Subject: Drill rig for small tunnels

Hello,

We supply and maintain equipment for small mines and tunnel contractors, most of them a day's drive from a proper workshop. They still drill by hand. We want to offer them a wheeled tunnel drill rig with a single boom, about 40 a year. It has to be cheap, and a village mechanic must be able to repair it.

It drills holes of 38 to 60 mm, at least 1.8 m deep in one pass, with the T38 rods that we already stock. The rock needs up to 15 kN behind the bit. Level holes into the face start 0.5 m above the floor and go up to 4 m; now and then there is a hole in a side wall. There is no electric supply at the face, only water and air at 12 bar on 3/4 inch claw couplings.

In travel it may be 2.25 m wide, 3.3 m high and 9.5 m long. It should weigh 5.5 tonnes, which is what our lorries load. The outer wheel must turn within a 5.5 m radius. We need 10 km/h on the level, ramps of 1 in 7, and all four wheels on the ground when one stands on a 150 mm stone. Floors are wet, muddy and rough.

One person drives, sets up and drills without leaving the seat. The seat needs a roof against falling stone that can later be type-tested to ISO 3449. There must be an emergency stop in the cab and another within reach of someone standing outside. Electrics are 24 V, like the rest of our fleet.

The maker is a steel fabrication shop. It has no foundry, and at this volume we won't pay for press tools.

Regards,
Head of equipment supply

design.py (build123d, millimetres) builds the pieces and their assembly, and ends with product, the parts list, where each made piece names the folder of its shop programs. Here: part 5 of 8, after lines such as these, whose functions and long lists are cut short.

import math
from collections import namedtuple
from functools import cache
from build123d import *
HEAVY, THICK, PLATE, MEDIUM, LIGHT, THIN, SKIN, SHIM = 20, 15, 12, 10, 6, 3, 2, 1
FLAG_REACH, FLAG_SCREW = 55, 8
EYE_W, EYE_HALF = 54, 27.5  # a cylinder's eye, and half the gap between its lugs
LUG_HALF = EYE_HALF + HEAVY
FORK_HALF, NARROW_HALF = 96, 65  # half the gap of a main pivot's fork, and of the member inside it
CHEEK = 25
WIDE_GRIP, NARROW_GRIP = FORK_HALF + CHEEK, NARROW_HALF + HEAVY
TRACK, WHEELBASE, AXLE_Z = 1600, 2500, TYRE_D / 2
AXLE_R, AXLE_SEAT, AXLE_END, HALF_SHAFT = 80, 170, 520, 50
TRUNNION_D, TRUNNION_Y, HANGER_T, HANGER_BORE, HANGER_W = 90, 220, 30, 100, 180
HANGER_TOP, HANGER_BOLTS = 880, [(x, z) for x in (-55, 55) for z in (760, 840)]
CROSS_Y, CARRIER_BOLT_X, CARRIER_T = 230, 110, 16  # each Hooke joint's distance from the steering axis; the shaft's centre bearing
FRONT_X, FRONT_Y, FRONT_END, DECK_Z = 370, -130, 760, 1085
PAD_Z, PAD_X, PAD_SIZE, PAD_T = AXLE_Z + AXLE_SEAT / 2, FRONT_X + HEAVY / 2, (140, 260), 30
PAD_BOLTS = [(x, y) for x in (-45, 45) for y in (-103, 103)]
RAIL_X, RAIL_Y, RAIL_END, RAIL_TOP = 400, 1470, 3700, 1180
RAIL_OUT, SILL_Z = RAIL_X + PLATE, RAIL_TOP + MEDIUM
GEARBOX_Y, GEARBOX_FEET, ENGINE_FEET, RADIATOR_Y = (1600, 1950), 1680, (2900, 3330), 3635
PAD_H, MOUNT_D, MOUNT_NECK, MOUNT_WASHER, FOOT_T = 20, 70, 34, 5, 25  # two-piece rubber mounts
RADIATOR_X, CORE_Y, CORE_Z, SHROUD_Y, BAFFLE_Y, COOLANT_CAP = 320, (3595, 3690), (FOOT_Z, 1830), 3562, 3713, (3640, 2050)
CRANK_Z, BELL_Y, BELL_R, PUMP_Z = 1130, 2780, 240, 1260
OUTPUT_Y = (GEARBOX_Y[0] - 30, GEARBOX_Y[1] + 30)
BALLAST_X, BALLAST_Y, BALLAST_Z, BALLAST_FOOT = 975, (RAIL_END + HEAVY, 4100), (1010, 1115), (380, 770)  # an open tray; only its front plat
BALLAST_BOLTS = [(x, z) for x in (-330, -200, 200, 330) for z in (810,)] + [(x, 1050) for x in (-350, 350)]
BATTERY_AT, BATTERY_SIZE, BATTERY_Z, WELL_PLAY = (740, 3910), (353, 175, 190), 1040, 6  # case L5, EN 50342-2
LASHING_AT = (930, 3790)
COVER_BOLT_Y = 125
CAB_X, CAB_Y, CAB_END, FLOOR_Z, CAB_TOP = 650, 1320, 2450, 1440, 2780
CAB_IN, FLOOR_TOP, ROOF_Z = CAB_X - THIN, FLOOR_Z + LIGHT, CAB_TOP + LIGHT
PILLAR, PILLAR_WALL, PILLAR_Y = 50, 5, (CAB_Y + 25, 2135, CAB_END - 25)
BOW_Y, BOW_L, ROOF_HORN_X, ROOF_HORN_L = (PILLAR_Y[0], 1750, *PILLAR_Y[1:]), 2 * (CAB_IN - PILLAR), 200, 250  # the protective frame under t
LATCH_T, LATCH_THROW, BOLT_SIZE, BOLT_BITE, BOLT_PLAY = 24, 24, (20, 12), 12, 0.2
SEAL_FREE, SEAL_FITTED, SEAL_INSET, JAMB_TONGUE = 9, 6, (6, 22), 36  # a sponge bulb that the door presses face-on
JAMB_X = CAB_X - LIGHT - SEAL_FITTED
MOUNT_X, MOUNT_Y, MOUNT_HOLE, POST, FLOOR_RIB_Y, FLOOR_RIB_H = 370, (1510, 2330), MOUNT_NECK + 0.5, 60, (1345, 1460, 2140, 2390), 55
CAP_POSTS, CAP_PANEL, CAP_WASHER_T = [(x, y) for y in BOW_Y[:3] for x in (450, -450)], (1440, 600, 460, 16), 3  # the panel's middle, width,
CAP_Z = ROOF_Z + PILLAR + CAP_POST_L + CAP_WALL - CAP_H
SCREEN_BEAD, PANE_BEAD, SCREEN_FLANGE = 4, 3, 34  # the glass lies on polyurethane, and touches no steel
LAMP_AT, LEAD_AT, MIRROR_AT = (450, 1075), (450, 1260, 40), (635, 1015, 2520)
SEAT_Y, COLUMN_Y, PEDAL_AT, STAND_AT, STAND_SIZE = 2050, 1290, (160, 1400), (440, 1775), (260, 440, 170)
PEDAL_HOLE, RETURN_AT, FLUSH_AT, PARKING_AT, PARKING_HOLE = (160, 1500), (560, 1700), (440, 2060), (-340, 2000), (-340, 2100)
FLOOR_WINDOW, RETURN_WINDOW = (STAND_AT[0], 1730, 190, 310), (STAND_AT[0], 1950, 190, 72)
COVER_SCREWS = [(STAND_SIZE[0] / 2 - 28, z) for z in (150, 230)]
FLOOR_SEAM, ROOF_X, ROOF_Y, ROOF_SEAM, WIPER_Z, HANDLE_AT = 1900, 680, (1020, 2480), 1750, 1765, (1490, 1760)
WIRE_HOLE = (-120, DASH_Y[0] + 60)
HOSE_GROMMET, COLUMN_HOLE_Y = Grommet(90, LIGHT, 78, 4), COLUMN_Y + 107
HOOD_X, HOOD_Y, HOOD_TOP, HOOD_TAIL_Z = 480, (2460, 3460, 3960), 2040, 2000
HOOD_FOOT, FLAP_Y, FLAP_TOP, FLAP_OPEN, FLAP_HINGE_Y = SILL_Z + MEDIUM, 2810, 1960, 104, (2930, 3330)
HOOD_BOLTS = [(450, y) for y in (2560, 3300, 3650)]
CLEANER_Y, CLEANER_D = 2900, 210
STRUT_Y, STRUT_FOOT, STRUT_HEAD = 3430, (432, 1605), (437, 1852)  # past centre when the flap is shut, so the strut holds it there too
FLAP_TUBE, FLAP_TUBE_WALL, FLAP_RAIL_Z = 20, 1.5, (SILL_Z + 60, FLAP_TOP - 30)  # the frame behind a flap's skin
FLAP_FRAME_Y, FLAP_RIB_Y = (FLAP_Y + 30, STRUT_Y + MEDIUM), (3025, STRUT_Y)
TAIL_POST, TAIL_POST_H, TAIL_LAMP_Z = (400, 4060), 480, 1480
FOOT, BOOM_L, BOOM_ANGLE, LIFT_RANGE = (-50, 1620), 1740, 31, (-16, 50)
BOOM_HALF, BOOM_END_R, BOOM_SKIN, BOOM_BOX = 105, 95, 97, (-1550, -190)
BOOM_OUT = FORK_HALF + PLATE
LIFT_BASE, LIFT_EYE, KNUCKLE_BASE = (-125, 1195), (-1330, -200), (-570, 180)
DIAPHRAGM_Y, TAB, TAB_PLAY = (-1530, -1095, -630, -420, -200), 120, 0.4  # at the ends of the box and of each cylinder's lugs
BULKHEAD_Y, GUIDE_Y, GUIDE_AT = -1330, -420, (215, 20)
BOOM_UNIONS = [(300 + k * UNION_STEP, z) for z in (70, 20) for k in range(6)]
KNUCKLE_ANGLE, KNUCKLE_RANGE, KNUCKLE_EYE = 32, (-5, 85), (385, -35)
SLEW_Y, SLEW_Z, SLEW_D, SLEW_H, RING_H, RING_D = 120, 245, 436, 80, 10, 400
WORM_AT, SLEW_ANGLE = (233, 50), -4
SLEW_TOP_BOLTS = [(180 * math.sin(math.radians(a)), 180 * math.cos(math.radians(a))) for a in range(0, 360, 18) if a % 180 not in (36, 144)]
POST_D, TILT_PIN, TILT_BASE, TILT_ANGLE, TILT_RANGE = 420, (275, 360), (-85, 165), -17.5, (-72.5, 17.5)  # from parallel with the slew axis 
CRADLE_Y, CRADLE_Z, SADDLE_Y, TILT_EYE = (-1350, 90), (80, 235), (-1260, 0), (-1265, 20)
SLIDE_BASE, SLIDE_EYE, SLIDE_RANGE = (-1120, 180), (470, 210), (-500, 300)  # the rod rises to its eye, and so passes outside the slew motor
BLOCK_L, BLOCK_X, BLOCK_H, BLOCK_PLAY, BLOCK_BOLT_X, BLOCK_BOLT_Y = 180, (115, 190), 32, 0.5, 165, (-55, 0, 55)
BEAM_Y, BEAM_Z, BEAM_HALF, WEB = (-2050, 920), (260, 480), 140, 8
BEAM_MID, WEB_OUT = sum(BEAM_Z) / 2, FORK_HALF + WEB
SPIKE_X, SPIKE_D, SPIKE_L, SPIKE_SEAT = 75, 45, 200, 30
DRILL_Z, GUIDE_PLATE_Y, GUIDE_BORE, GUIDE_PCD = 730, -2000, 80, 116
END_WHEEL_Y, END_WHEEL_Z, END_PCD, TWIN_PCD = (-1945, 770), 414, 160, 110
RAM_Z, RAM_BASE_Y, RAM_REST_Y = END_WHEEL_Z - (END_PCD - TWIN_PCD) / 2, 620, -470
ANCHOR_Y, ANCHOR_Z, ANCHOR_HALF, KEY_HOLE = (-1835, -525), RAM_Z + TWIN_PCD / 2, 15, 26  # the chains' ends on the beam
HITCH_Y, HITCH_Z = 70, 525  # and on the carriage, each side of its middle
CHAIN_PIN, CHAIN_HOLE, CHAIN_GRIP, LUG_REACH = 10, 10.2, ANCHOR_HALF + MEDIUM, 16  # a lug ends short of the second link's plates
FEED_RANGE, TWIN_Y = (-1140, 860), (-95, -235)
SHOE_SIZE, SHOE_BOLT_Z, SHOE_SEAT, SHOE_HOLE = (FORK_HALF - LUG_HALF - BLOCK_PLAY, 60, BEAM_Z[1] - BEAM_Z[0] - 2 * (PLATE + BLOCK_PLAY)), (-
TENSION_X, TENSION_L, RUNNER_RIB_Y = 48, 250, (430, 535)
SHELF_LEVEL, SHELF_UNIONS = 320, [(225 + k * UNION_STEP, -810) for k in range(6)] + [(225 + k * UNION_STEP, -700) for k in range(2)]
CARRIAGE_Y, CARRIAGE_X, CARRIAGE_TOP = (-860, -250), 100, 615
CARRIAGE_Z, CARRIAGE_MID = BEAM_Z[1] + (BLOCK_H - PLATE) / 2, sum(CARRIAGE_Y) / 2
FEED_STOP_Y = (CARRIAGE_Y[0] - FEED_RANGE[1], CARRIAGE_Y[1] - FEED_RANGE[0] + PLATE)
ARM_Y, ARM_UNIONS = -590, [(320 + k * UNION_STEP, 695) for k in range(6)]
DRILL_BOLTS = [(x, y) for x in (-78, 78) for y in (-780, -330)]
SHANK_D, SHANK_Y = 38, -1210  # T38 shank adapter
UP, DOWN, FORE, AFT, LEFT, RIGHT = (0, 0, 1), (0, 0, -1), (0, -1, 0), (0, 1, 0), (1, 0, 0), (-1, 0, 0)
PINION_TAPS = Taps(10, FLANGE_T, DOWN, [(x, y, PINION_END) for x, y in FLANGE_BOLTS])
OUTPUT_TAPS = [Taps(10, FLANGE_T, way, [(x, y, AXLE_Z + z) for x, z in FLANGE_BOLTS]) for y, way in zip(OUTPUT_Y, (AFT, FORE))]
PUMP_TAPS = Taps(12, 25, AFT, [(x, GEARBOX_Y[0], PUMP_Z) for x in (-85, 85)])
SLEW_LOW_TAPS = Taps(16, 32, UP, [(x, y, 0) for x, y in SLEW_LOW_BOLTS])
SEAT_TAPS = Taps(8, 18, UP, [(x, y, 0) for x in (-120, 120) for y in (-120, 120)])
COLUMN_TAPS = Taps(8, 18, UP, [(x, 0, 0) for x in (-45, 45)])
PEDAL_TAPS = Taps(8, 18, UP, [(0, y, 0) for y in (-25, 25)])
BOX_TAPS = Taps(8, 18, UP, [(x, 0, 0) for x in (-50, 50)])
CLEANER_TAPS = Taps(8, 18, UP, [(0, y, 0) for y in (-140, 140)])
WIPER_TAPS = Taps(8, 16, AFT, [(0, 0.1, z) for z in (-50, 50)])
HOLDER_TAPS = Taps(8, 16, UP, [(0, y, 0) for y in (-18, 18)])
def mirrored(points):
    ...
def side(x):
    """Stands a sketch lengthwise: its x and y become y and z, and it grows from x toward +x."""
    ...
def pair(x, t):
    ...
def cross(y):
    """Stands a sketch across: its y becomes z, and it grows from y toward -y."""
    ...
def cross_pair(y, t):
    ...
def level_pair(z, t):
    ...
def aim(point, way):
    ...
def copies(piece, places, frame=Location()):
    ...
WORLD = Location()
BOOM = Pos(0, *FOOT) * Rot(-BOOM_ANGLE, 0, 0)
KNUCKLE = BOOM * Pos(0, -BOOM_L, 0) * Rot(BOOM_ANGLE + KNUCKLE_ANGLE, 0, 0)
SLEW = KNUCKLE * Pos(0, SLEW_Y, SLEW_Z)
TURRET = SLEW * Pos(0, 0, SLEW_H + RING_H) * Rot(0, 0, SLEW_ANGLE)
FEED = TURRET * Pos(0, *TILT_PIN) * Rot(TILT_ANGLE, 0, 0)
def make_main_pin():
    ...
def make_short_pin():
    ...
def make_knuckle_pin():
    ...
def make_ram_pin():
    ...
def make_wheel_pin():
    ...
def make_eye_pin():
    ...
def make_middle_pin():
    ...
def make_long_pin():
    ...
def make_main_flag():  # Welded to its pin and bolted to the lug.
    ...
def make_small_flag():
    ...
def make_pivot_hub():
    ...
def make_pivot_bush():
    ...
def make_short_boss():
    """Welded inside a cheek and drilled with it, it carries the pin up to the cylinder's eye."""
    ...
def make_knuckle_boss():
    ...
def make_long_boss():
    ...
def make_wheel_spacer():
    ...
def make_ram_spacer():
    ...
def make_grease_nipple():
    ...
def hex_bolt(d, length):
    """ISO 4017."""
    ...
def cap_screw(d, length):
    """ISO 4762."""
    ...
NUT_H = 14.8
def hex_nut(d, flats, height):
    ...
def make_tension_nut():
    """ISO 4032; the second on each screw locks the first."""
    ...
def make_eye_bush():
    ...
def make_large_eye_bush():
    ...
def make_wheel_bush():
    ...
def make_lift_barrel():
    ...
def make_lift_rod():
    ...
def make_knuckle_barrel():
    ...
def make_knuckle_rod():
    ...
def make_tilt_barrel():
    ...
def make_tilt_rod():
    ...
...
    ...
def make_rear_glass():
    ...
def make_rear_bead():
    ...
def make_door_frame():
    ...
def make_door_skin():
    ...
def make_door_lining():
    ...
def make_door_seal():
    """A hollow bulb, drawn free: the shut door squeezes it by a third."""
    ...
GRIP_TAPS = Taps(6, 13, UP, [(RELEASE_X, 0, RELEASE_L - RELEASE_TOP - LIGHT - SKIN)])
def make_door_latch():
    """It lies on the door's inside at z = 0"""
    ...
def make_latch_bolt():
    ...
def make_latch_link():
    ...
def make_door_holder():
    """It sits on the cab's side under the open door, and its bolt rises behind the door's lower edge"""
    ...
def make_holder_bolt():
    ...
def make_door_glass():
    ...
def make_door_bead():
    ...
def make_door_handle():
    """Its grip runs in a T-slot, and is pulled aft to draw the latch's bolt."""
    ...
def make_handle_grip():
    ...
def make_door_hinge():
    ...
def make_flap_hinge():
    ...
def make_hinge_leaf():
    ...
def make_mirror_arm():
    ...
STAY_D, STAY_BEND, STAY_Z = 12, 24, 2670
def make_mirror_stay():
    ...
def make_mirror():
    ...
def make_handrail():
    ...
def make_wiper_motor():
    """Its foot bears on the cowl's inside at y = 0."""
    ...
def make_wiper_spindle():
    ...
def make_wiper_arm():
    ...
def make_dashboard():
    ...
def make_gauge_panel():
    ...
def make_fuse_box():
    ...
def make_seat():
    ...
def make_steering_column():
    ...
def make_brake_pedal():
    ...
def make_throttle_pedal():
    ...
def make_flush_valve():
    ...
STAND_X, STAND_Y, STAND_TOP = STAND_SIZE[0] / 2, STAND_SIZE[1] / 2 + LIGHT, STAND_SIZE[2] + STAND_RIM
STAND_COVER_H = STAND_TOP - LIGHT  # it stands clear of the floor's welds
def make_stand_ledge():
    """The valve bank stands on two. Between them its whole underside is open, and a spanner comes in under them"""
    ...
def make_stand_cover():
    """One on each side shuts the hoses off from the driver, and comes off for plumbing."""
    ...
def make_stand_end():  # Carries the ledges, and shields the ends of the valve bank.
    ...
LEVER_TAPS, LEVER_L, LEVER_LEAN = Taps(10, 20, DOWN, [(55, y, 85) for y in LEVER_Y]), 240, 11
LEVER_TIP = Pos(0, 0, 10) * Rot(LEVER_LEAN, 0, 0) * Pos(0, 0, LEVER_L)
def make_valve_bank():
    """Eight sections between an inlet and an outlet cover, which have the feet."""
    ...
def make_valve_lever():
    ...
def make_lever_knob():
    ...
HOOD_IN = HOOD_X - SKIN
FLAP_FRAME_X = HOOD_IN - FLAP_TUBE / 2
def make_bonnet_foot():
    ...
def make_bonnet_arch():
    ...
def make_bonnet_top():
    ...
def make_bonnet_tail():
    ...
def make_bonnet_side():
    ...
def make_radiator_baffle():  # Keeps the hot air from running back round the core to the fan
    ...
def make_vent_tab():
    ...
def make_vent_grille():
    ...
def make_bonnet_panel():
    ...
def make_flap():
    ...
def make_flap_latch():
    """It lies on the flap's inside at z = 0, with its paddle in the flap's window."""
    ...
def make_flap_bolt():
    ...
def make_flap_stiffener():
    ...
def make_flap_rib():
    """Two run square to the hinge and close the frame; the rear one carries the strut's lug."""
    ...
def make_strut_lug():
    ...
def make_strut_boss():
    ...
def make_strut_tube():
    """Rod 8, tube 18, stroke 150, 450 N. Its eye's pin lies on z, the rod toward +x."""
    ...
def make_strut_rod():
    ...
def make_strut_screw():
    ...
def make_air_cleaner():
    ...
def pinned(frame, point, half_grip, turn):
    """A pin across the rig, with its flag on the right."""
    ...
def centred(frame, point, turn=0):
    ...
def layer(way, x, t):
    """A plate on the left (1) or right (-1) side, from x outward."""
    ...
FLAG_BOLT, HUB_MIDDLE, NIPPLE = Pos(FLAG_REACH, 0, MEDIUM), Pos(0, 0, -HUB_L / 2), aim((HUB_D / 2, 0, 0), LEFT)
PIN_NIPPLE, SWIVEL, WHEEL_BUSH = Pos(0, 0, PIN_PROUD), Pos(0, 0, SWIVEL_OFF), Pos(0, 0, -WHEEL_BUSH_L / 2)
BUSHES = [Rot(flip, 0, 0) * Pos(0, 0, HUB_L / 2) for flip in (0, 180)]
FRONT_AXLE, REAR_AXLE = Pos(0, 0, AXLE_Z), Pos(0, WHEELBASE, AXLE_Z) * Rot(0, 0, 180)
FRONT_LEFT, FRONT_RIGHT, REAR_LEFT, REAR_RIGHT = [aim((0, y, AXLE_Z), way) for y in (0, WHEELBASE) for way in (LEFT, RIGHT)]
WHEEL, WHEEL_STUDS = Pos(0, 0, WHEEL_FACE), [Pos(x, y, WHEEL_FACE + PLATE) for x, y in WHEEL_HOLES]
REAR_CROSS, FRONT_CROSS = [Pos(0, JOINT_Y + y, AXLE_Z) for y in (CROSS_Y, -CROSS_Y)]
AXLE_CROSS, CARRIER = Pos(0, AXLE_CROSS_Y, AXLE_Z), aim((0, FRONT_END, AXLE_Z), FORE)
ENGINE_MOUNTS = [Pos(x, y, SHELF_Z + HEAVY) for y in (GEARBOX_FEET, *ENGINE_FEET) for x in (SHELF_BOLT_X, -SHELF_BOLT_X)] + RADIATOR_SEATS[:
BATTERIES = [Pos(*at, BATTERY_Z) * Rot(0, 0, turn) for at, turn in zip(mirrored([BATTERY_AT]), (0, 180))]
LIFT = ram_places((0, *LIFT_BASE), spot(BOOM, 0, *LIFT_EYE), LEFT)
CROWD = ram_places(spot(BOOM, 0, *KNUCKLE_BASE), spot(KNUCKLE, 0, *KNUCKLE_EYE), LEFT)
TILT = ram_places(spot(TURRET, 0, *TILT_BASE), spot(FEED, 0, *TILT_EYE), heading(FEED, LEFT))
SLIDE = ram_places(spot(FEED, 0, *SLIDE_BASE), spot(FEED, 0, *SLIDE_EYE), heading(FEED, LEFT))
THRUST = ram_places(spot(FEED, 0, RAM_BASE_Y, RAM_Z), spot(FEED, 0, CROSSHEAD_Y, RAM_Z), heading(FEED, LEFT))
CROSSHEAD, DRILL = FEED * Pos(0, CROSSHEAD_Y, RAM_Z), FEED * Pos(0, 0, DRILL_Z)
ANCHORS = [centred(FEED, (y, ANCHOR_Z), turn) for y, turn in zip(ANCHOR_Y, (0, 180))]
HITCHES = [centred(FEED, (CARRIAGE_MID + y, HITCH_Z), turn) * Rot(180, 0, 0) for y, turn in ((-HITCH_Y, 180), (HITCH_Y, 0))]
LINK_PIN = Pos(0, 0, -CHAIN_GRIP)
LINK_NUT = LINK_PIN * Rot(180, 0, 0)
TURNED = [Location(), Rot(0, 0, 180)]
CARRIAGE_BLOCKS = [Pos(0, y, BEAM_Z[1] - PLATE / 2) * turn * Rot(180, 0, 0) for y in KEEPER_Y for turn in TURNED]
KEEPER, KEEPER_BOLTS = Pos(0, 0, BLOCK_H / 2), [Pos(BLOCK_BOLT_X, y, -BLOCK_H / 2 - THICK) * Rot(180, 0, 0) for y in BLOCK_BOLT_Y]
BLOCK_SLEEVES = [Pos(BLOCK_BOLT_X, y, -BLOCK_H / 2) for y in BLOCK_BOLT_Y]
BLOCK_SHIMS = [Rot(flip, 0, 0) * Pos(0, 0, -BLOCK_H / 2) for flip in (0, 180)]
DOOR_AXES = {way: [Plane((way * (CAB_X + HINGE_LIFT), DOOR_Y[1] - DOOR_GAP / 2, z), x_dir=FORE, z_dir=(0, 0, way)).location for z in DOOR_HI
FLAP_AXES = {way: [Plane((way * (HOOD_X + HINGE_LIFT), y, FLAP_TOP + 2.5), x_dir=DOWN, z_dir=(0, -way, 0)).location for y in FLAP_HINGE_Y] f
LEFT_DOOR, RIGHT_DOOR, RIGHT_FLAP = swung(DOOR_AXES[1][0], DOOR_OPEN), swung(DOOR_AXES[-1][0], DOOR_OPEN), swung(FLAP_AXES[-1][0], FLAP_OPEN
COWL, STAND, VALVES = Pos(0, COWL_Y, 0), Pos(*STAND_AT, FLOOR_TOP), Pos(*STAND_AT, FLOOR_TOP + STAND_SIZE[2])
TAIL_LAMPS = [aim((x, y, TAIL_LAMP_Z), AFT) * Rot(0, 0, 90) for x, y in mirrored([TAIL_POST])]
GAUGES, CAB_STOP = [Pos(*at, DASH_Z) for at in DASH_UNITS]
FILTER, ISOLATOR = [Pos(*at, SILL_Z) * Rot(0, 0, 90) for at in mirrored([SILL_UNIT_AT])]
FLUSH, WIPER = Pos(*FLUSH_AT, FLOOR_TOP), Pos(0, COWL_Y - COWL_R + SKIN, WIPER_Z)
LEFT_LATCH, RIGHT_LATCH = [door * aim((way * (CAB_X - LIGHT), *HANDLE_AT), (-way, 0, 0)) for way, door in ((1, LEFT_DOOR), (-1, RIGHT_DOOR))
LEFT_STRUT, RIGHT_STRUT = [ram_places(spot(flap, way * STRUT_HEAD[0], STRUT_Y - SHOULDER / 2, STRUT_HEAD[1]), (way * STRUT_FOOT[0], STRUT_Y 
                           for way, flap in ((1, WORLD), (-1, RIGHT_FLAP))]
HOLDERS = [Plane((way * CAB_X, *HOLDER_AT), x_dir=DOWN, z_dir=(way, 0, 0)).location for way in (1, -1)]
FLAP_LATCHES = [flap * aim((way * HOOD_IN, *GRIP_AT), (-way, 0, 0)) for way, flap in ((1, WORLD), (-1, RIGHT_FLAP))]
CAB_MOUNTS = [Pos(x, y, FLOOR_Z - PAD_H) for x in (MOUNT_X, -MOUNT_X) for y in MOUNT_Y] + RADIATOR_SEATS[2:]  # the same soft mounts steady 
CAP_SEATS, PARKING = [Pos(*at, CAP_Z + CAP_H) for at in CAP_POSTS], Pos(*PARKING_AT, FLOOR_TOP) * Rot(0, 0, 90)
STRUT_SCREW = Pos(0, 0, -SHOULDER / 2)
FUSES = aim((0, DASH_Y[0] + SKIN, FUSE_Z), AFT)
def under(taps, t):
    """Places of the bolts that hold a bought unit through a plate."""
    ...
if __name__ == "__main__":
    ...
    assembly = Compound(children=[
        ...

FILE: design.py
        *copies(make_lamp_post(), [Pos(*at, BALLAST_Z[1] + TAIL_POST_H / 2) for at in mirrored([TAIL_POST])]),  # Lamp post
        *copies(make_lashing_eye(), [Pos(0, LASHING_AT[1], BALLAST_Z[1]) * at for at in pair(LASHING_AT[0], THICK)]),  # Lashing eye
        *copies(make_tail_lamp(), TAIL_LAMPS),  # Tail lamp
        *copies(hex_bolt(8, 16), [lamp * at for lamp in TAIL_LAMPS for at in under(BOX_TAPS, 4)]),  # Bolt M8x16
        *copies(make_battery_liner(), [Pos(*at, BALLAST_Z[1] - PLATE) for at in mirrored([BATTERY_AT])]),  # Battery liner
        *copies(make_battery(), BATTERIES),  # Battery
        *copies(make_battery_cover(), [Pos(0, y, BALLAST_Z[1]) * side(x) for x, y in mirrored([BATTERY_AT])]),  # Battery cover
        *copies(hex_bolt(10, 16), [Pos(x, y + dy, BALLAST_Z[1] + THIN) for x, y in mirrored([BATTERY_AT]) for dy in (-COVER_BOLT_Y, COVER_BOLT_Y)]),  # Bolt M10x16

        *copies(hex_bolt(20, 40), [aim((x, RAIL_END, z), FORE) for x, z in BALLAST_BOLTS]),  # Bolt M20x40
        cross(WHEELBASE - TRUNNION_Y) * make_axle_hanger(),  # Axle hanger
        aim((0, WHEELBASE - TRUNNION_Y, AXLE_Z), AFT) * make_trunnion_bush(),  # Trunnion bush
        aim((HANGER_W / 2, WHEELBASE - TRUNNION_Y - HANGER_T / 2, AXLE_Z), LEFT) * make_grease_nipple(),  # Grease nipple
        cross(WHEELBASE + TRUNNION_Y + HANGER_T) * make_axle_hanger(),  # Axle hanger
        aim((0, WHEELBASE + TRUNNION_Y, AXLE_Z), FORE) * make_trunnion_bush(),  # Trunnion bush
        aim((HANGER_W / 2, WHEELBASE + TRUNNION_Y + HANGER_T / 2, AXLE_Z), LEFT) * make_grease_nipple(),  # Grease nipple
        REAR_AXLE * make_rear_axle(),  # Rear axle
        REAR_LEFT * make_wheel_hub(),  # Wheel hub
        REAR_RIGHT * make_wheel_hub(),  # Wheel hub
        *copies(make_brake_caliper(), [REAR_LEFT * Rot(0, 0, 35), REAR_RIGHT * Rot(0, 0, -35)]),  # Brake caliper
        REAR_AXLE * aim((0, 0, 0), AFT) * make_pinion(),  # Pinion
        *copies(hex_bolt(16, 45), [aim((x, WHEELBASE + way * (TRUNNION_Y + HANGER_T + HEAVY), z), (0, way, 0)) for way in (1, -1) for x, z in HANGER_BOLTS]),  # Bolt M16x45
        make_radiator(),  # Radiator
        make_gearbox(),  # Gearbox
        make_engine(),  # Engine
        make_output_shaft(),  # Output shaft
        *copies(make_engine_mount(), ENGINE_MOUNTS),  # Engine mount
        *copies(make_engine_mount_cap(), ENGINE_MOUNTS),  # Engine mount cap
        *copies(hex_bolt(16, 90), [at * Pos(0, 0, 2 * PAD_H + FOOT_T + MOUNT_WASHER) for at in ENGINE_MOUNTS]),  # Bolt M16x90
        Pos(0, GEARBOX_Y[0], PUMP_Z) * make_pump(),  # Pump
        *copies(hex_bolt(12, 35), under(PUMP_TAPS, THICK)),  # Bolt M12x35
        FILTER * make_return_filter(),  # Return filter
        ISOLATOR * make_isolator(),  # Isolator
        *copies(hex_bolt(8, 20), [unit * at for unit in (FILTER, ISOLATOR) for at in under(BOX_TAPS, MEDIUM)]),  # Bolt M8x20
        Pos(0, OUTPUT_Y[1], AXLE_Z) * make_rear_cardan(),  # Rear cardan
        REAR_CROSS * make_middle_cardan(),  # Middle cardan
        *copies(make_cardan_cross(), [REAR_CROSS, FRONT_CROSS, AXLE_CROSS]),  # Cardan cross
        REAR_CROSS * Rot(0, 90, 0) * TURNED[1] * make_slip_tube(),  # Slip tube
        FRONT_CROSS * Rot(0, 90, 0) * make_slip_shaft(),  # Slip shaft
        FRONT_CROSS * TURNED[1] * make_front_cardan(),  # Front cardan
        CARRIER * make_carrier_bearing(),  # Carrier bearing
        CARRIER * make_carrier_insert(),  # Carrier insert
        AXLE_CROSS * Rot(0, 90, 0) * make_slip_yoke(),  # Slip yoke
        AXLE_CROSS * TURNED[1] * make_middle_cardan(),  # Middle cardan
        *copies(hex_bolt(12, 30), [aim((x, FRONT_END - CARRIER_T, AXLE_Z), FORE) for x in (CARRIER_BOLT_X, -CARRIER_BOLT_X)]),  # Bolt M12x30
        *copies(hex_bolt(10, 20), under(OUTPUT_TAPS[0], MEDIUM) + under(OUTPUT_TAPS[1], MEDIUM)),  # Bolt M10x20
        *copies(hex_bolt(10, 20), under(PINION_TAPS, MEDIUM), REAR_AXLE * aim((0, 0, 0), AFT)),  # Bolt M10x20
        FRONT_AXLE * make_front_axle(),  # Front axle
        FRONT_LEFT * make_wheel_hub(),  # Wheel hub
        FRONT_RIGHT * make_wheel_hub(),  # Wheel hub
        *copies(make_brake_caliper(), [FRONT_LEFT * Rot(0, 0, 138), FRONT_RIGHT * Rot(0, 0, -138)]),  # Brake caliper
        FRONT_AXLE * aim((0, 0, 0), AFT) * make_pinion(),  # Pinion
        *copies(make_axle_clamp(), [Pos(x, 0, PAD_Z - AXLE_SEAT - PAD_T) for x in (PAD_X, -PAD_X)]),  # Axle clamp
        *copies(hex_bolt(20, 220), [aim((x + dx, dy, PAD_Z - AXLE_SEAT - PAD_T), DOWN) for x in (PAD_X, -PAD_X) for dx, dy in PAD_BOLTS]),  # Bolt M20x220
        *copies(hex_bolt(10, 20), under(PINION_TAPS, MEDIUM), FRONT_AXLE * aim((0, 0, 0), AFT)),  # Bolt M10x20
        FRONT_LEFT * WHEEL * make_rim(),  # Rim
        FRONT_LEFT * WHEEL * make_tyre(),  # Tyre
        *copies(hex_bolt(20, 35), WHEEL_STUDS, FRONT_LEFT),  # Bolt M20x35
        FRONT_RIGHT * WHEEL * make_rim(),  # Rim
        FRONT_RIGHT * WHEEL * make_tyre(),  # Tyre
        *copies(hex_bolt(20, 35), WHEEL_STUDS, FRONT_RIGHT),  # Bolt M20x35
        REAR_LEFT * WHEEL * make_rim(),  # Rim
        REAR_LEFT * WHEEL * make_tyre(),  # Tyre
        *copies(hex_bolt(20, 35), WHEEL_STUDS, REAR_LEFT),  # Bolt M20x35
        REAR_RIGHT * WHEEL * make_rim(),  # Rim
        REAR_RIGHT * WHEEL * make_tyre(),  # Tyre
        *copies(hex_bolt(20, 35), WHEEL_STUDS, REAR_RIGHT),  # Bolt M20x35
        cross(HOOD_Y[0] + 14) * make_bonnet_arch(),  # Bonnet arch
        *copies(make_bonnet_foot(), level_pair(SILL_Z, MEDIUM)),  # Bonnet foot
        *copies(make_bonnet_arch(), [cross(FLAP_Y - 4), cross(HOOD_Y[1] - 14)]),  # Bonnet arch
        *copies(make_bonnet_panel(), pair(HOOD_IN, SKIN)),  # Bonnet panel
        cross((HOOD_Y[0] + HOOD_Y[1]) / 2) * make_bonnet_top(),  # Bonnet top
        side(0) * make_bonnet_tail(),  # Bonnet tail
        *copies(make_bonnet_side(), pair(HOOD_IN, SKIN)),  # Bonnet side
        *copies(make_vent_grille(), pair(HOOD_IN - SKIN, SKIN)),  # Vent grille
        *copies(make_vent_tab(), pair(HOOD_X, SKIN)),  # Vent tab
        cross(BAFFLE_Y) * make_radiator_baffle(),  # Radiator baffle
        *copies(make_strut_boss(), [Pos(x, 0, z) * cross(STRUT_Y + PLATE) for x, z in mirrored([STRUT_FOOT])]),  # Strut boss
        Pos(0, CLEANER_Y, HOOD_TOP) * make_air_cleaner(),  # Air cleaner
        *copies(hex_bolt(8, 16), under(CLEANER_TAPS, SKIN), Pos(0, CLEANER_Y, HOOD_TOP)),  # Bolt M8x16
        layer(1, HOOD_IN, SKIN) * make_flap(),  # Flap
        *copies(make_flap_stiffener(), [aim((FLAP_FRAME_X, FLAP_FRAME_Y[0], z), AFT) for z in FLAP_RAIL_Z], WORLD),  # Flap stiffener
        *copies(make_flap_rib(), [Pos(FLAP_FRAME_X, y, FLAP_RAIL_Z[0] + FLAP_TUBE / 2) for y in FLAP_RIB_Y], WORLD),  # Flap rib
        cross_pair(STRUT_Y + MEDIUM, MEDIUM)[0] * make_strut_lug(),  # Strut lug
        FLAP_AXES[1][0] * make_flap_hinge(),  # Flap hinge
        FLAP_AXES[1][0] * make_hinge_leaf(),  # Hinge leaf
        FLAP_AXES[1][1] * make_flap_hinge(),  # Flap hinge
        FLAP_AXES[1][1] * make_hinge_leaf(),  # Hinge leaf
        LEFT_STRUT[0] * make_strut_tube(),  # Strut tube
        LEFT_STRUT[1] * make_strut_rod(),  # Strut rod
        LEFT_STRUT[0] * STRUT_SCREW * make_strut_screw(),  # Strut screw
        LEFT_STRUT[1] * STRUT_SCREW * make_strut_screw(),  # Strut screw
        RIGHT_FLAP * layer(-1, HOOD_IN, SKIN) * make_flap(),  # Flap
        *copies(make_flap_stiffener(), [aim((-FLAP_FRAME_X, FLAP_FRAME_Y[0], z), AFT) for z in FLAP_RAIL_Z], RIGHT_FLAP),  # Flap stiffener
        *copies(make_flap_rib(), [Pos(-FLAP_FRAME_X, y, FLAP_RAIL_Z[0] + FLAP_TUBE / 2) for y in FLAP_RIB_Y], RIGHT_FLAP),  # Flap rib
        RIGHT_FLAP * cross_pair(STRUT_Y + MEDIUM, MEDIUM)[1] * make_strut_lug(),  # Strut lug
        FLAP_AXES[-1][0] * make_flap_hinge(),  # Flap hinge
        RIGHT_FLAP * FLAP_AXES[-1][0] * make_hinge_leaf(),  # Hinge leaf
        FLAP_AXES[-1][1] * make_flap_hinge(),  # Flap hinge
        RIGHT_FLAP * FLAP_AXES[-1][1] * make_hinge_leaf(),  # Hinge leaf
        RIGHT_STRUT[0] * make_strut_tube(),  # Strut tube
        RIGHT_STRUT[1] * make_strut_rod(),  # Strut rod
        RIGHT_STRUT[0] * STRUT_SCREW * make_strut_screw(),  # Strut screw
        RIGHT_STRUT[1] * STRUT_SCREW * make_strut_screw(),  # Strut screw
        *copies(make_flap_latch(), FLAP_LATCHES),  # Flap latch
        *copies(make_flap_bolt(), FLAP_LATCHES),  # Flap bolt
        *copies(hex_bolt(10, 20), [aim((*at, RAIL_TOP), DOWN) for at in mirrored(HOOD_BOLTS)]),  # Bolt M10x20
        *copies(make_cab_mount(), CAB_MOUNTS),  # Cab mount
        Pos(0, 0, FLOOR_Z) * make_front_floor(),  # Front floor
        Pos(0, 0, FLOOR_Z) * make_rear_floor(),  # Rear floor
        *copies(make_floor_rib(), [cross(y) for y in FLOOR_RIB_Y]),  # Floor rib
        *copies(make_pillar(), [Pos(way * (CAB_IN - PILLAR / 2), y, FLOOR_TOP) for way in (1, -1) for y in PILLAR_Y]),  # Pillar
        *copies(make_stand_ledge(), TURNED, VALVES * Pos(0, 0, -MEDIUM)),  # Stand ledge
        *copies(make_stand_cover(), TURNED, STAND * Pos(0, 0, STAND_TOP - STAND_COVER_H / 2)),  # Stand cover
        *copies(hex_bolt(6, 10), [aim((x, way * (STAND_Y + SKIN), z), (0, way, 0)) for way in (-1, 1) for x, z in mirrored(COVER_SCREWS)], STAND),  # Bolt M6x10
        *copies(make_stand_end(), [cross(STAND_Y), cross(LIGHT - STAND_Y)], STAND),  # Stand end
        Pos(*FLOOR_WINDOW[:2], FLOOR_Z) * make_floor_trim(),  # Floor trim
        Pos(*RETURN_WINDOW[:2], FLOOR_Z) * make_return_trim(),  # Return trim
        side(0) * make_dashboard(),  # Dashboard
        *copies(make_door_stop(), pair(JAMB_X - THIN, THIN)),  # Door stop
        *copies(make_door_seal(), pair(JAMB_X, SEAL_FREE)),  # Door seal
        *copies(make_cab_side(), pair(CAB_IN, THIN)),  # Cab side
        *copies(make_side_frame(), pair(CAB_IN, THIN)),  # Side frame
        *copies(make_side_sweep(), pair(CAB_X, SKIN)),  # Side sweep
        cross(CAB_END + SKIN) * make_cab_back(),  # Cab back
        cross(CAB_END + SKIN) * make_back_frame(),  # Back frame
        COWL * make_cowl(),  # Cowl
        COWL * make_cowl_brow(),  # Cowl brow
        COWL * make_cowl_bead(),  # Cowl bead
        COWL * Rot(0, 0, 41) * make_left_cowl_cheek(),  # Left cowl cheek
        COWL * Rot(0, 0, -41) * make_right_cowl_cheek(),  # Right cowl cheek
        Pos(0, 0, CAB_TOP) * make_front_roof(),  # Front roof
        Pos(0, 0, CAB_TOP) * make_rear_roof(),  # Rear roof
        *copies(make_roof_rail(), [aim((way * (CAB_IN - PILLAR / 2), CAB_Y, ROOF_Z + PILLAR / 2), AFT) for way in (1, -1)]),  # Roof rail
        *copies(make_roof_bow(), [aim((-BOW_L / 2, y, ROOF_Z + PILLAR / 2), LEFT) for y in BOW_Y]),  # Roof bow
        *copies(make_roof_horn(), [aim((way * ROOF_HORN_X, CAB_Y, ROOF_Z + PILLAR / 2), FORE) for way in (1, -1)]),  # Roof horn
        *copies(make_cap_post(), [Pos(*at, ROOF_Z + PILLAR) for at in CAP_POSTS]),  # Cap post
        COWL * HEADER * make_screen_header(),  # Screen header
        *copies(make_screen_post(), SCREEN_POSTS, COWL),  # Screen post
        *copies(make_lamp_hood(), [Pos(x, 0, ROOF_Z) * cross(y + 8) for x, y in mirrored([LAMP_AT])]),  # Lamp hood
        *copies(make_mirror_arm(), [Pos(x, 0, 0) for x in (MIRROR_AT[0], -MIRROR_AT[0])]),  # Mirror arm
        *copies(make_mirror_stay(), [Pos(way * CAB_X, 0, STAY_Z) * Rot(0, turn, 0) for way, turn in ((1, 0), (-1, 180))]),  # Mirror stay
        *copies(make_handrail(), [Pos(way * CAB_X, PILLAR_Y[0], 0) * turn for way, turn in zip((1, -1), TURNED)]),  # Handrail
        COWL * make_screen_bead(),  # Screen bead
        COWL * make_windscreen(),  # Windscreen
        FUSES * make_fuse_box(),  # Fuse box
        *copies(hex_bolt(8, 16), under(BOX_TAPS, SKIN), FUSES),  # Bolt M8x16
        WIPER * make_wiper_motor(),  # Wiper motor
        WIPER * make_wiper_spindle(),  # Wiper spindle
        *copies(hex_bolt(8, 16), under(WIPER_TAPS, 2 * SKIN + 0.1), WIPER),  # Bolt M8x16
        Pos(0, SEAT_Y, FLOOR_TOP) * make_seat(),  # Seat
        *copies(hex_bolt(8, 20), under(SEAT_TAPS, LIGHT), Pos(0, SEAT_Y, FLOOR_TOP)),  # Bolt M8x20
        GAUGES * make_gauge_panel(),  # Gauge panel
        CAB_STOP * make_stop_box(),  # Stop box
        CAB_STOP * make_stop_button(),  # Stop button
        *copies(hex_bolt(8, 16), [unit * at for unit in (GAUGES, CAB_STOP) for at in under(BOX_TAPS, SKIN)]),  # Bolt M8x16
        Pos(*PEDAL_AT, FLOOR_TOP) * make_brake_pedal(),  # Brake pedal
        Pos(-PEDAL_AT[0], PEDAL_AT[1], FLOOR_TOP) * make_throttle_pedal(),  # Throttle pedal
        FLUSH * make_flush_valve(),  # Flush valve
        *copies(hex_bolt(8, 20), under(BOX_TAPS, LIGHT), FLUSH),  # Bolt M8x20
        Pos(0, COLUMN_Y, FLOOR_TOP) * make_steering_column(),  # Steering column
        *copies(hex_bolt(8, 20), [Pos(*at, FLOOR_TOP) * bolt for at in mirrored([PEDAL_AT]) for bolt in under(PEDAL_TAPS, LIGHT)]),  # Bolt M8x20
        *copies(hex_bolt(8, 20), under(COLUMN_TAPS, LIGHT), Pos(0, COLUMN_Y, FLOOR_TOP)),  # Bolt M8x20
        VALVES * make_valve_bank(),  # Valve bank
        *copies(make_valve_lever(), [Pos(*p) for p in LEVER_TAPS.points], VALVES),  # Valve lever
        *copies(make_lever_knob(), [Pos(*p) * LEVER_TIP for p in LEVER_TAPS.points], VALVES),  # Lever knob
        Pos(LAMP_AT[0], LAMP_AT[1], ROOF_Z) * make_work_lamp(),  # Work lamp
        Pos(LAMP_AT[0], LAMP_AT[1], ROOF_Z) * make_lamp_lens(),  # Lamp lens
        Pos(-LAMP_AT[0], LAMP_AT[1], ROOF_Z) * make_work_lamp(),  # Work lamp
        Pos(-LAMP_AT[0], LAMP_AT[1], ROOF_Z) * make_lamp_lens(),  # Lamp lens
        *copies(hex_bolt(8, 16), [aim((*at, CAB_TOP), DOWN) for at in mirrored([LAMP_AT])]),  # Bolt M8x16
        *copies(make_lamp_grommet(), [Pos(x, y, ROOF_Z) for x, y, _ in mirrored([LEAD_AT])]),  # Lamp grommet
        *copies(make_pedal_grommet(), [Pos(*at, FLOOR_TOP) for at in (*mirrored([PEDAL_HOLE]), PARKING_HOLE)]),  # Pedal grommet
        Pos(*WIRE_HOLE, FLOOR_TOP) * make_loom_grommet(),  # Loom grommet
        Pos(0, COLUMN_HOLE_Y, FLOOR_TOP) * make_hose_grommet(),  # Hose grommet
        Pos(0, 0, CAP_Z) * make_roof_cap(),  # Roof cap
        *copies(make_cap_washer(), CAP_SEATS),  # Cap washer
        *copies(hex_bolt(12, 20), [at * Pos(0, 0, CAP_WASHER_T) for at in CAP_SEATS[:2] + CAP_SEATS[4:]]),  # Bolt M12x20
        *copies(make_lifting_eye(), [at * Pos(0, 0, CAP_WASHER_T) for at in CAP_SEATS[2:4]]),  # Lifting eye
        WIPER * make_wiper_arm(),  # Wiper arm
        *copies(make_quarter_bead(), pair(CAB_IN - PANE_BEAD, PANE_BEAD)),  # Quarter bead
        *copies(make_quarter_glass(), pair(CAB_IN - PANE_BEAD - GLASS, GLASS)),  # Quarter glass
        cross(CAB_END + SKIN + PANE_BEAD) * make_rear_bead(),  # Rear bead
        cross(CAB_END + SKIN + PANE_BEAD + GLASS) * make_rear_glass(),  # Rear glass
        *copies(make_door_holder(), HOLDERS),  # Door holder
        *copies(make_holder_bolt(), HOLDERS),  # Holder bolt
        *copies(hex_bolt(8, 12), [holder * at for holder in HOLDERS for at in under(HOLDER_TAPS, THIN)]),  # Bolt M8x12
        *copies(make_mirror(), [Pos(*at) for at in mirrored([MIRROR_AT])]),  # Mirror
        *copies(make_cab_mount_cap(), CAB_MOUNTS),  # Cab mount cap
        *copies(hex_bolt(16, 65), [at * Pos(0, 0, 2 * PAD_H + LIGHT + MOUNT_WASHER) for at in CAB_MOUNTS]),  # Bolt M16x65
        LEFT_DOOR * layer(1, CAB_X - LIGHT, LIGHT) * make_door_frame(),  # Door frame
        LEFT_DOOR * layer(1, CAB_X, SKIN) * make_door_skin(),  # Door skin
        (handle := LEFT_DOOR * aim(((CAB_X + SKIN), *HANDLE_AT), (1, 0, 0))) * make_door_handle(),  # Door handle
        LEFT_LATCH * make_door_latch(),  # Door latch
        LEFT_LATCH * make_latch_bolt(),  # Latch bolt
        handle * make_handle_grip(),  # Handle grip
        handle * under(GRIP_TAPS, 0)[0] * make_latch_link(),  # Latch link
        *copies(hex_bolt(8, 45), under(BOX_TAPS, LATCH_T + LIGHT + SKIN), handle),  # Bolt M8x45
        DOOR_AXES[1][0] * make_door_hinge(),  # Door hinge
        LEFT_DOOR * DOOR_AXES[1][0] * make_hinge_leaf(),  # Hinge leaf
        DOOR_AXES[1][1] * make_door_hinge(),  # Door hinge
        LEFT_DOOR * DOOR_AXES[1][1] * make_hinge_leaf(),  # Hinge leaf
        LEFT_DOOR * layer(1, CAB_X - LIGHT - PANE_BEAD, PANE_BEAD) * make_door_bead(),  # Door bead
        LEFT_DOOR * layer(1, CAB_X - LIGHT - PANE_BEAD - GLASS, GLASS) * make_door_glass(),  # Door glass
        LEFT_DOOR * layer(1, CAB_X - LIGHT - MEDIUM, MEDIUM) * make_door_lining(),  # Door lining
        RIGHT_DOOR * layer(-1, CAB_X - LIGHT, LIGHT) * make_door_frame(),  # Door frame
        RIGHT_DOOR * layer(-1, CAB_X, SKIN) * make_door_skin(),  # Door skin
        (handle := RIGHT_DOOR * aim((-(CAB_X + SKIN), *HANDLE_AT), (-1, 0, 0))) * make_door_handle(),  # Door handle
        RIGHT_LATCH * make_door_latch(),  # Door latch
        RIGHT_LATCH * make_latch_bolt(),  # Latch bolt
        handle * make_handle_grip(),  # Handle grip
        handle * under(GRIP_TAPS, 0)[0] * make_latch_link(),  # Latch link
        *copies(hex_bolt(8, 45), under(BOX_TAPS, LATCH_T + LIGHT + SKIN), handle),  # Bolt M8x45
        DOOR_AXES[-1][0] * make_door_hinge(),  # Door hinge
        RIGHT_DOOR * DOOR_AXES[-1][0] * make_hinge_leaf(),  # Hinge leaf
        DOOR_AXES[-1][1] * make_door_hinge(),  # Door hinge
        RIGHT_DOOR * DOOR_AXES[-1][1] * make_hinge_leaf(),  # Hinge leaf
        RIGHT_DOOR * layer(-1, CAB_X - LIGHT - PANE_BEAD, PANE_BEAD) * make_door_bead(),  # Door bead
        RIGHT_DOOR * layer(-1, CAB_X - LIGHT - PANE_BEAD - GLASS, GLASS) * make_door_glass(),  # Door glass
        RIGHT_DOOR * layer(-1, CAB_X - LIGHT - MEDIUM, MEDIUM) * make_door_lining(),  # Door lining
        BOOM * Pos(0, 0, -BOOM_SKIN) * make_boom_flange(),  # Boom flange
        *copies(make_boom_side(), pair(FORK_HALF, PLATE), BOOM),  # Boom side
        *copies(make_boom_diaphragm(), [cross(y) for y in DIAPHRAGM_Y], BOOM),  # Boom diaphragm
        BOOM * Pos(0, 0, BOOM_SKIN - MEDIUM) * make_boom_flange(),  # Boom flange
        *copies(make_boom_doubler(), [at * end for at in pair(BOOM_OUT, PLATE) for end in (Pos(-BOOM_L, 0), Rot(0, 0, 180))], BOOM),  # Boom doubler
        *copies(make_lift_lug(), pair(EYE_HALF, HEAVY), BOOM),  # Lift lug
        *copies(make_boom_top_lug(), pair(EYE_HALF, HEAVY), BOOM),  # Boom top lug
        BOOM * cross(BULKHEAD_Y) * make_boom_bulkhead(),  # Boom bulkhead
        BOOM * cross(GUIDE_Y) * make_hose_guide(),  # Hose guide
        BOOM * cross_pair(GUIDE_Y, MEDIUM)[1] * make_hose_eye(),  # Hose eye
        *copies(make_hose_union(), [aim((x, BULKHEAD_Y - PLATE, z), FORE) for x, z in BOOM_UNIONS], BOOM),  # Hose union
        *copies(make_union_nut(), [aim((x, BULKHEAD_Y, z), AFT) for x, z in BOOM_UNIONS], BOOM),  # Union nut
        *copies(make_hose_end(), [aim((x, BULKHEAD_Y, z), AFT) * SWIVEL for x, z in BOOM_UNIONS], BOOM),  # Hose end
        (pin := pinned(BOOM, (0, 0), BOOM_OUT + PLATE, 180)) * make_main_pin(),  # Main pin
        pin * make_main_flag(),  # Main flag
        pin * FLAG_BOLT * hex_bolt(FLAG_SCREW, 20),  # Bolt M8x20
        LIFT[0] * make_lift_barrel(),  # Lift barrel
        LIFT[1] * make_lift_rod(),  # Lift rod
        *copies(make_large_eye_bush(), LIFT),  # Large eye bush
        (pin := pinned(BOOM, LIFT_EYE, LUG_HALF, 60)) * make_short_pin(),  # Short pin
        pin * make_main_flag(),  # Main flag
        pin * FLAG_BOLT * hex_bolt(FLAG_SCREW, 20),  # Bolt M8x20
        pin * PIN_NIPPLE * make_grease_nipple(),  # Grease nipple
        (pin := pinned(WORLD, LIFT_BASE, LUG_HALF, 0)) * make_short_pin(),  # Short pin
        pin * make_main_flag(),  # Main flag
        pin * FLAG_BOLT * hex_bolt(FLAG_SCREW, 20),  # Bolt M8x20
        pin * PIN_NIPPLE * make_grease_nipple(),  # Grease nipple
        KNUCKLE * Pos(0, SLEW_Y, SLEW_Z - HEAVY) * make_knuckle_flange(),  # Knuckle flange
        *copies(make_knuckle_cheek(), pair(NARROW_HALF, HEAVY), KNUCKLE),  # Knuckle cheek
        centred(KNUCKLE, (0, 0), 0) * HUB_MIDDLE * make_pivot_hub(),  # Pivot hub
        KNUCKLE * side(0) * make_knuckle_nose(),  # Knuckle nose
        KNUCKLE * cross(250) * make_knuckle_web(),  # Knuckle web
        *copies(make_knuckle_boss(), [Pos(0, *KNUCKLE_EYE) * at for at in pair(EYE_HALF, NARROW_HALF - EYE_HALF)], KNUCKLE),  # Knuckle boss
        *copies(make_pivot_bush(), BUSHES, centred(KNUCKLE, (0, 0))),  # Pivot bush
        centred(KNUCKLE, (0, 0), 0) * NIPPLE * make_grease_nipple(),  # Grease nipple
        SLEW * make_slew_housing(),  # Slew housing
        SLEW * make_slew_motor(),  # Slew motor
        SLEW * aim((0, *WORM_AT), LEFT) * make_slew_worm(),  # Slew worm
        SLEW * Rot(0, 0, SLEW_ANGLE) * make_slew_ring(),  # Slew ring
        *copies(cap_screw(16, 45), under(SLEW_LOW_TAPS, HEAVY), SLEW),  # Screw M16x45
        (pin := pinned(BOOM, (-BOOM_L, 0), BOOM_OUT + PLATE, 0)) * make_main_pin(),  # Main pin
        pin * make_main_flag(),  # Main flag
        pin * FLAG_BOLT * hex_bolt(FLAG_SCREW, 20),  # Bolt M8x20
        CROWD[0] * make_knuckle_barrel(),  # Knuckle barrel
        CROWD[1] * make_knuckle_rod(),  # Knuckle rod
        *copies(make_large_eye_bush(), CROWD),  # Large eye bush
        (pin := pinned(BOOM, KNUCKLE_BASE, LUG_HALF, -45)) * make_short_pin(),  # Short pin
        pin * make_main_flag(),  # Main flag
        pin * FLAG_BOLT * hex_bolt(FLAG_SCREW, 20),  # Bolt M8x20
        pin * PIN_NIPPLE * make_grease_nipple(),  # Grease nipple

        (pin := pinned(KNUCKLE, KNUCKLE_EYE, NARROW_GRIP, 140)) * make_knuckle_pin(),  # Knuckle pin
        pin * make_main_flag(),  # Main flag
        pin * FLAG_BOLT * hex_bolt(FLAG_SCREW, 20),  # Bolt M8x20
        pin * PIN_NIPPLE * make_grease_nipple(),  # Grease nipple
        TURRET * make_post_flange(),  # Post flange
        *copies(make_post_cheek(), pair(FORK_HALF, CHEEK), TURRET),  # Post cheek
        *copies(make_post_web(), [cross(-112), cross(124)], TURRET),  # Post web
        *copies(make_post_gusset(), cross_pair(-23, MEDIUM) + cross_pair(33, MEDIUM), TURRET),  # Post gusset
        *copies(make_long_boss(), [Pos(0, *TILT_BASE) * at for at in pair(EYE_HALF, FORK_HALF - EYE_HALF)], TURRET),  # Long boss
        *copies(cap_screw(16, 45), [Pos(x, y, HEAVY) for x, y in SLEW_TOP_BOLTS], TURRET),  # Screw M16x45
        TILT[0] * make_tilt_barrel(),  # Tilt barrel
        TILT[1] * make_tilt_rod(),  # Tilt rod
        *copies(make_eye_bush(), TILT),  # Eye bush
        (pin := pinned(TURRET, TILT_BASE, WIDE_GRIP, 60)) * make_long_pin(),  # Long pin
        pin * make_small_flag(),  # Small flag
        pin * FLAG_BOLT * hex_bolt(FLAG_SCREW, 20),  # Bolt M8x20
        FEED * Pos(0, 0, CRADLE_Z[0]) * make_cradle_floor(),  # Cradle floor
        *copies(make_cradle_side(), pair(NARROW_HALF, PLATE), FEED),  # Cradle side
        *copies(make_short_boss(), [Pos(0, *SLIDE_BASE) * at for at in pair(EYE_HALF, NARROW_HALF - EYE_HALF)], FEED),  # Short boss
        centred(FEED, (0, 0), -90) * HUB_MIDDLE * make_pivot_hub(),  # Pivot hub
        *copies(make_tilt_lug(), pair(EYE_HALF, HEAVY), FEED),  # Tilt lug
        FEED * cross(CRADLE_Y[0]) * make_cradle_front(),  # Cradle front
        *copies(make_saddle(), [Pos(0, y, CRADLE_Z[1]) for y in SADDLE_Y], FEED),  # Saddle
        *copies(make_saddle_gusset(), [at for y in SADDLE_Y for at in cross_pair(y - BLOCK_L / 2 + MEDIUM + 2, MEDIUM)], FEED),  # Saddle gusset
        *copies(make_pivot_bush(), BUSHES, centred(FEED, (0, 0))),  # Pivot bush
        centred(FEED, (0, 0), -90) * NIPPLE * make_grease_nipple(),  # Grease nipple
        SLIDE[0] * make_slide_barrel(),  # Slide barrel
        SLIDE[1] * make_slide_rod(),  # Slide rod
        *copies(make_eye_bush(), SLIDE),  # Eye bush
        (pin := pinned(FEED, SLIDE_BASE, NARROW_HALF + PLATE, 180)) * make_middle_pin(),  # Middle pin
        pin * make_small_flag(),  # Small flag
        pin * FLAG_BOLT * hex_bolt(FLAG_SCREW, 20),  # Bolt M8x20
        (pin := pinned(TURRET, TILT_PIN, WIDE_GRIP, 225)) * make_main_pin(),  # Main pin
        pin * make_main_flag(),  # Main flag
        pin * FLAG_BOLT * hex_bolt(FLAG_SCREW, 20),  # Bolt M8x20
        (pin := pinned(FEED, TILT_EYE, LUG_HALF, 30)) * make_eye_pin(),  # Eye pin
        pin * make_small_flag(),  # Small flag
        pin * FLAG_BOLT * hex_bolt(FLAG_SCREW, 20),  # Bolt M8x20
        CROSSHEAD * cross(0) * make_crosshead_nut(),  # Crosshead nut
        *copies(make_crosshead_cheek(), pair(EYE_HALF, HEAVY), CROSSHEAD),  # Crosshead cheek
        *copies(make_crosshead_shoe(), [aim((way * LUG_HALF, -SHOE_SIZE[1] / 2, BEAM_MID - RAM_Z), (way, 0, 0)) for way in (1, -1)], CROSSHEAD),  # Crosshead shoe
        *copies(make_shoe_screw(), [aim((way * LUG_HALF, *at), (way, 0, 0)) for way in (1, -1) for at in SHOE_BOLTS], CROSSHEAD),  # Shoe screw
        centred(CROSSHEAD, (TWIN_Y[0], 0)) * make_twin_wheel(),  # Twin wheel
        centred(CROSSHEAD, (TWIN_Y[0], 0)) * WHEEL_BUSH * make_wheel_bush(),  # Wheel bush
        (pin := pinned(CROSSHEAD, (TWIN_Y[0], 0), LUG_HALF, TWIN_FLAGS[0])) * make_eye_pin(),  # Eye pin
        pin * make_small_flag(),  # Small flag
        pin * FLAG_BOLT * hex_bolt(FLAG_SCREW, 20),  # Bolt M8x20
        centred(CROSSHEAD, (TWIN_Y[1], 0)) * make_twin_wheel(),  # Twin wheel
        centred(CROSSHEAD, (TWIN_Y[1], 0)) * WHEEL_BUSH * make_wheel_bush(),  # Wheel bush
        (pin := pinned(CROSSHEAD, (TWIN_Y[1], 0), LUG_HALF, TWIN_FLAGS[1])) * make_eye_pin(),  # Eye pin
        pin * make_small_flag(),  # Small flag
        pin * FLAG_BOLT * hex_bolt(FLAG_SCREW, 20),  # Bolt M8x20
        FEED * Pos(0, 0, CARRIAGE_TOP) * make_carriage_top(),  # Carriage top
        *copies(make_carriage_rib(), [cross(y) for y in (CARRIAGE_Y[0] + 30, CARRIAGE_Y[1] - 20)], FEED),  # Carriage rib
        *copies(make_carriage_wall(), pair(CARRIAGE_X, MEDIUM), FEED),  # Carriage wall
        *copies(make_carriage_foot(), level_pair(CARRIAGE_Z, THICK), FEED),  # Carriage foot
        *copies(make_chain_lug(), pair(ANCHOR_HALF, MEDIUM), FEED * Pos(0, CARRIAGE_MID, HITCH_Z)),  # Chain lug
        FEED * cross(ARM_Y) * make_hose_arm(),  # Hose arm
        *copies(make_end_link(), HITCHES),  # End link
        *copies(make_chain_pin(), [at * LINK_PIN for at in HITCHES]),  # Chain pin
        *copies(hex_nut(8, 13, 6.8), [at * LINK_NUT for at in HITCHES]),  # Nut M8
        *copies(make_hose_union(), [aim((x, ARM_Y - PLATE, z), FORE) for x, z in ARM_UNIONS], FEED),  # Hose union
        *copies(make_union_nut(), [aim((x, ARM_Y, z), AFT) for x, z in ARM_UNIONS], FEED),  # Union nut
        *copies(make_hose_end(), [aim((x, ARM_Y, z), AFT) * SWIVEL for x, z in ARM_UNIONS], FEED),  # Hose end
        FEED * cross(BEAM_Y[0] - HEAVY) * make_nose_plate(),  # Nose plate
        *copies(make_spike(), [aim((x, BEAM_Y[0] - HEAVY - THICK, BEAM_MID), FORE) for x in (SPIKE_X, -SPIKE_X)], FEED),  # Spike
        FEED * cross(GUIDE_PLATE_Y) * make_rod_guide(),  # Rod guide
        *copies(make_guide_foot(), level_pair(BEAM_Z[1], PLATE), FEED),  # Guide foot
        *copies(make_guide_gusset(), pair(92, MEDIUM), FEED),  # Guide gusset
        FEED * Pos(0, 0, BEAM_Z[1] - PLATE) * make_front_rail(),  # Front rail
        FEED * Pos(0, 0, BEAM_Z[1] - PLATE) * make_rear_rail(),  # Rear rail
        *copies(make_anchor_lug(), [ANCHORS[0] * Pos(0, 0, z) * Rot(0, 180, 0) for z in (CHAIN_GRIP, -ANCHOR_HALF)]),  # Anchor lug
        *copies(make_anchor_lug(), [ANCHORS[1] * Pos(0, 0, z) * Rot(0, 0, 180) for z in (ANCHOR_HALF, -CHAIN_GRIP)]),  # Anchor lug
        FEED * cross(RAM_REST_Y) * make_cylinder_rest(),  # Cylinder rest
        *copies(make_front_web(), pair(FORK_HALF, WEB), FEED),  # Front web
        *copies(make_rear_web(), pair(FORK_HALF, WEB), FEED),  # Rear web
        *copies(make_runner_rib(), [cross(y) for y in RUNNER_RIB_Y], FEED),  # Runner rib
        FEED * Pos(0, 0, BEAM_Z[0]) * make_runner(),  # Runner
        FEED * cross(BEAM_Y[0]) * make_beam_nose(),  # Beam nose
        FEED * cross(BEAM_Y[1] + PLATE) * make_beam_tail(),  # Beam tail
        *copies(make_feed_stop(), [Pos(x, 0, BEAM_Z[1]) * cross(y) for y in FEED_STOP_Y for x in (CARRIAGE_X + 5, -CARRIAGE_X - 5)], FEED),  # Feed stop
        *copies(make_slide_lug(), pair(EYE_HALF, HEAVY), FEED),  # Slide lug
        FEED * Pos(0, 0, SHELF_LEVEL) * make_hose_shelf(),  # Hose shelf
        THRUST[0] * make_feed_barrel(),  # Feed barrel
        THRUST[1] * make_feed_rod(),  # Feed rod
        THRUST[0] * make_large_eye_bush(),  # Large eye bush
        *copies(make_ram_spacer(), [Pos(0, RAM_BASE_Y, RAM_Z) * at for at in pair(EYE_HALF, FORK_HALF - EYE_HALF)], FEED),  # Ram spacer
        (pin := pinned(FEED, (RAM_BASE_Y, RAM_Z), WEB_OUT, -90)) * make_ram_pin(),  # Ram pin
        pin * make_main_flag(),  # Main flag
        pin * FLAG_BOLT * hex_bolt(FLAG_SCREW, 20),  # Bolt M8x20
        *copies(make_end_link(), ANCHORS),  # End link
        *copies(make_chain_pin(), [at * LINK_PIN for at in ANCHORS]),  # Chain pin
        *copies(hex_nut(8, 13, 6.8), [at * LINK_NUT for at in ANCHORS]),  # Nut M8
        centred(FEED, (END_WHEEL_Y[0], END_WHEEL_Z)) * make_end_wheel(),  # End wheel
        centred(FEED, (END_WHEEL_Y[0], END_WHEEL_Z)) * WHEEL_BUSH * make_wheel_bush(),  # Wheel bush
        centred(FEED, (END_WHEEL_Y[1], END_WHEEL_Z)) * make_end_wheel(),  # End wheel
        centred(FEED, (END_WHEEL_Y[1], END_WHEEL_Z)) * WHEEL_BUSH * make_wheel_bush(),  # Wheel bush
        *copies(make_wheel_spacer(), [Pos(0, END_WHEEL_Y[0], END_WHEEL_Z) * at for at in pair(EYE_HALF, FORK_HALF - EYE_HALF)], FEED),  # Wheel spacer
        (pin := pinned(FEED, (END_WHEEL_Y[0], END_WHEEL_Z), WEB_OUT, -90)) * make_wheel_pin(),  # Wheel pin
        pin * make_small_flag(),  # Small flag
        pin * FLAG_BOLT * hex_bolt(FLAG_SCREW, 20),  # Bolt M8x20
        *copies(make_axle_washer(), [Pos(0, END_WHEEL_Y[1], END_WHEEL_Z) * at for at in pair(EYE_HALF, PLATE)], FEED),  # Axle washer
        centred(FEED, (END_WHEEL_Y[1], END_WHEEL_Z)) * make_tension_axle(),  # Tension axle
        *copies(make_tension_screw(), [aim((x, END_WHEEL_Y[1] - 18 + TENSION_L, END_WHEEL_Z), AFT) for x in (TENSION_X, -TENSION_X)], FEED),  # Tension screw
        FEED * Pos(0, 0, END_WHEEL_Z) * cross(BEAM_Y[1] + PLATE + HEAVY) * make_tension_bridge(),  # Tension bridge
        *copies(make_tension_nut(), [aim((x, BEAM_Y[1] + PLATE + HEAVY + k * NUT_H, END_WHEEL_Z), AFT) for k in (0, 1) for x in (TENSION_X, -TENSION_X)], FEED),  # Tension nut
        FEED * side(0) * make_feed_chain(),  # Feed chain
        *copies(make_slide_block(), [at * shim * Pos(0, 0, SHIM) for at in CARRIAGE_BLOCKS for shim in BLOCK_SHIMS], FEED),  # Slide block
        *copies(make_block_shim(), [at * shim for at in CARRIAGE_BLOCKS for shim in BLOCK_SHIMS], FEED),  # Block shim
        *copies(make_block_sleeve(), [at * bolt for at in CARRIAGE_BLOCKS for bolt in BLOCK_SLEEVES], FEED),  # Block sleeve
        *copies(make_keeper(), [at * KEEPER for at in CARRIAGE_BLOCKS], FEED),  # Keeper
        *copies(hex_bolt(12, 60), [at * bolt for at in CARRIAGE_BLOCKS for bolt in KEEPER_BOLTS], FEED),  # Bolt M12x60
        DRILL * make_rock_drill(),  # Rock drill
        DRILL * aim((0, -1065, 0), FORE) * make_drill_collar(),  # Drill collar
        DRILL * aim((0, SHANK_Y, 0), AFT) * make_shank(),  # Shank
        *copies(cap_screw(16, 45), [Pos(x, y, CARRIAGE_TOP + HEAVY + 25) for x, y in DRILL_BOLTS], FEED),  # Screw M16x45
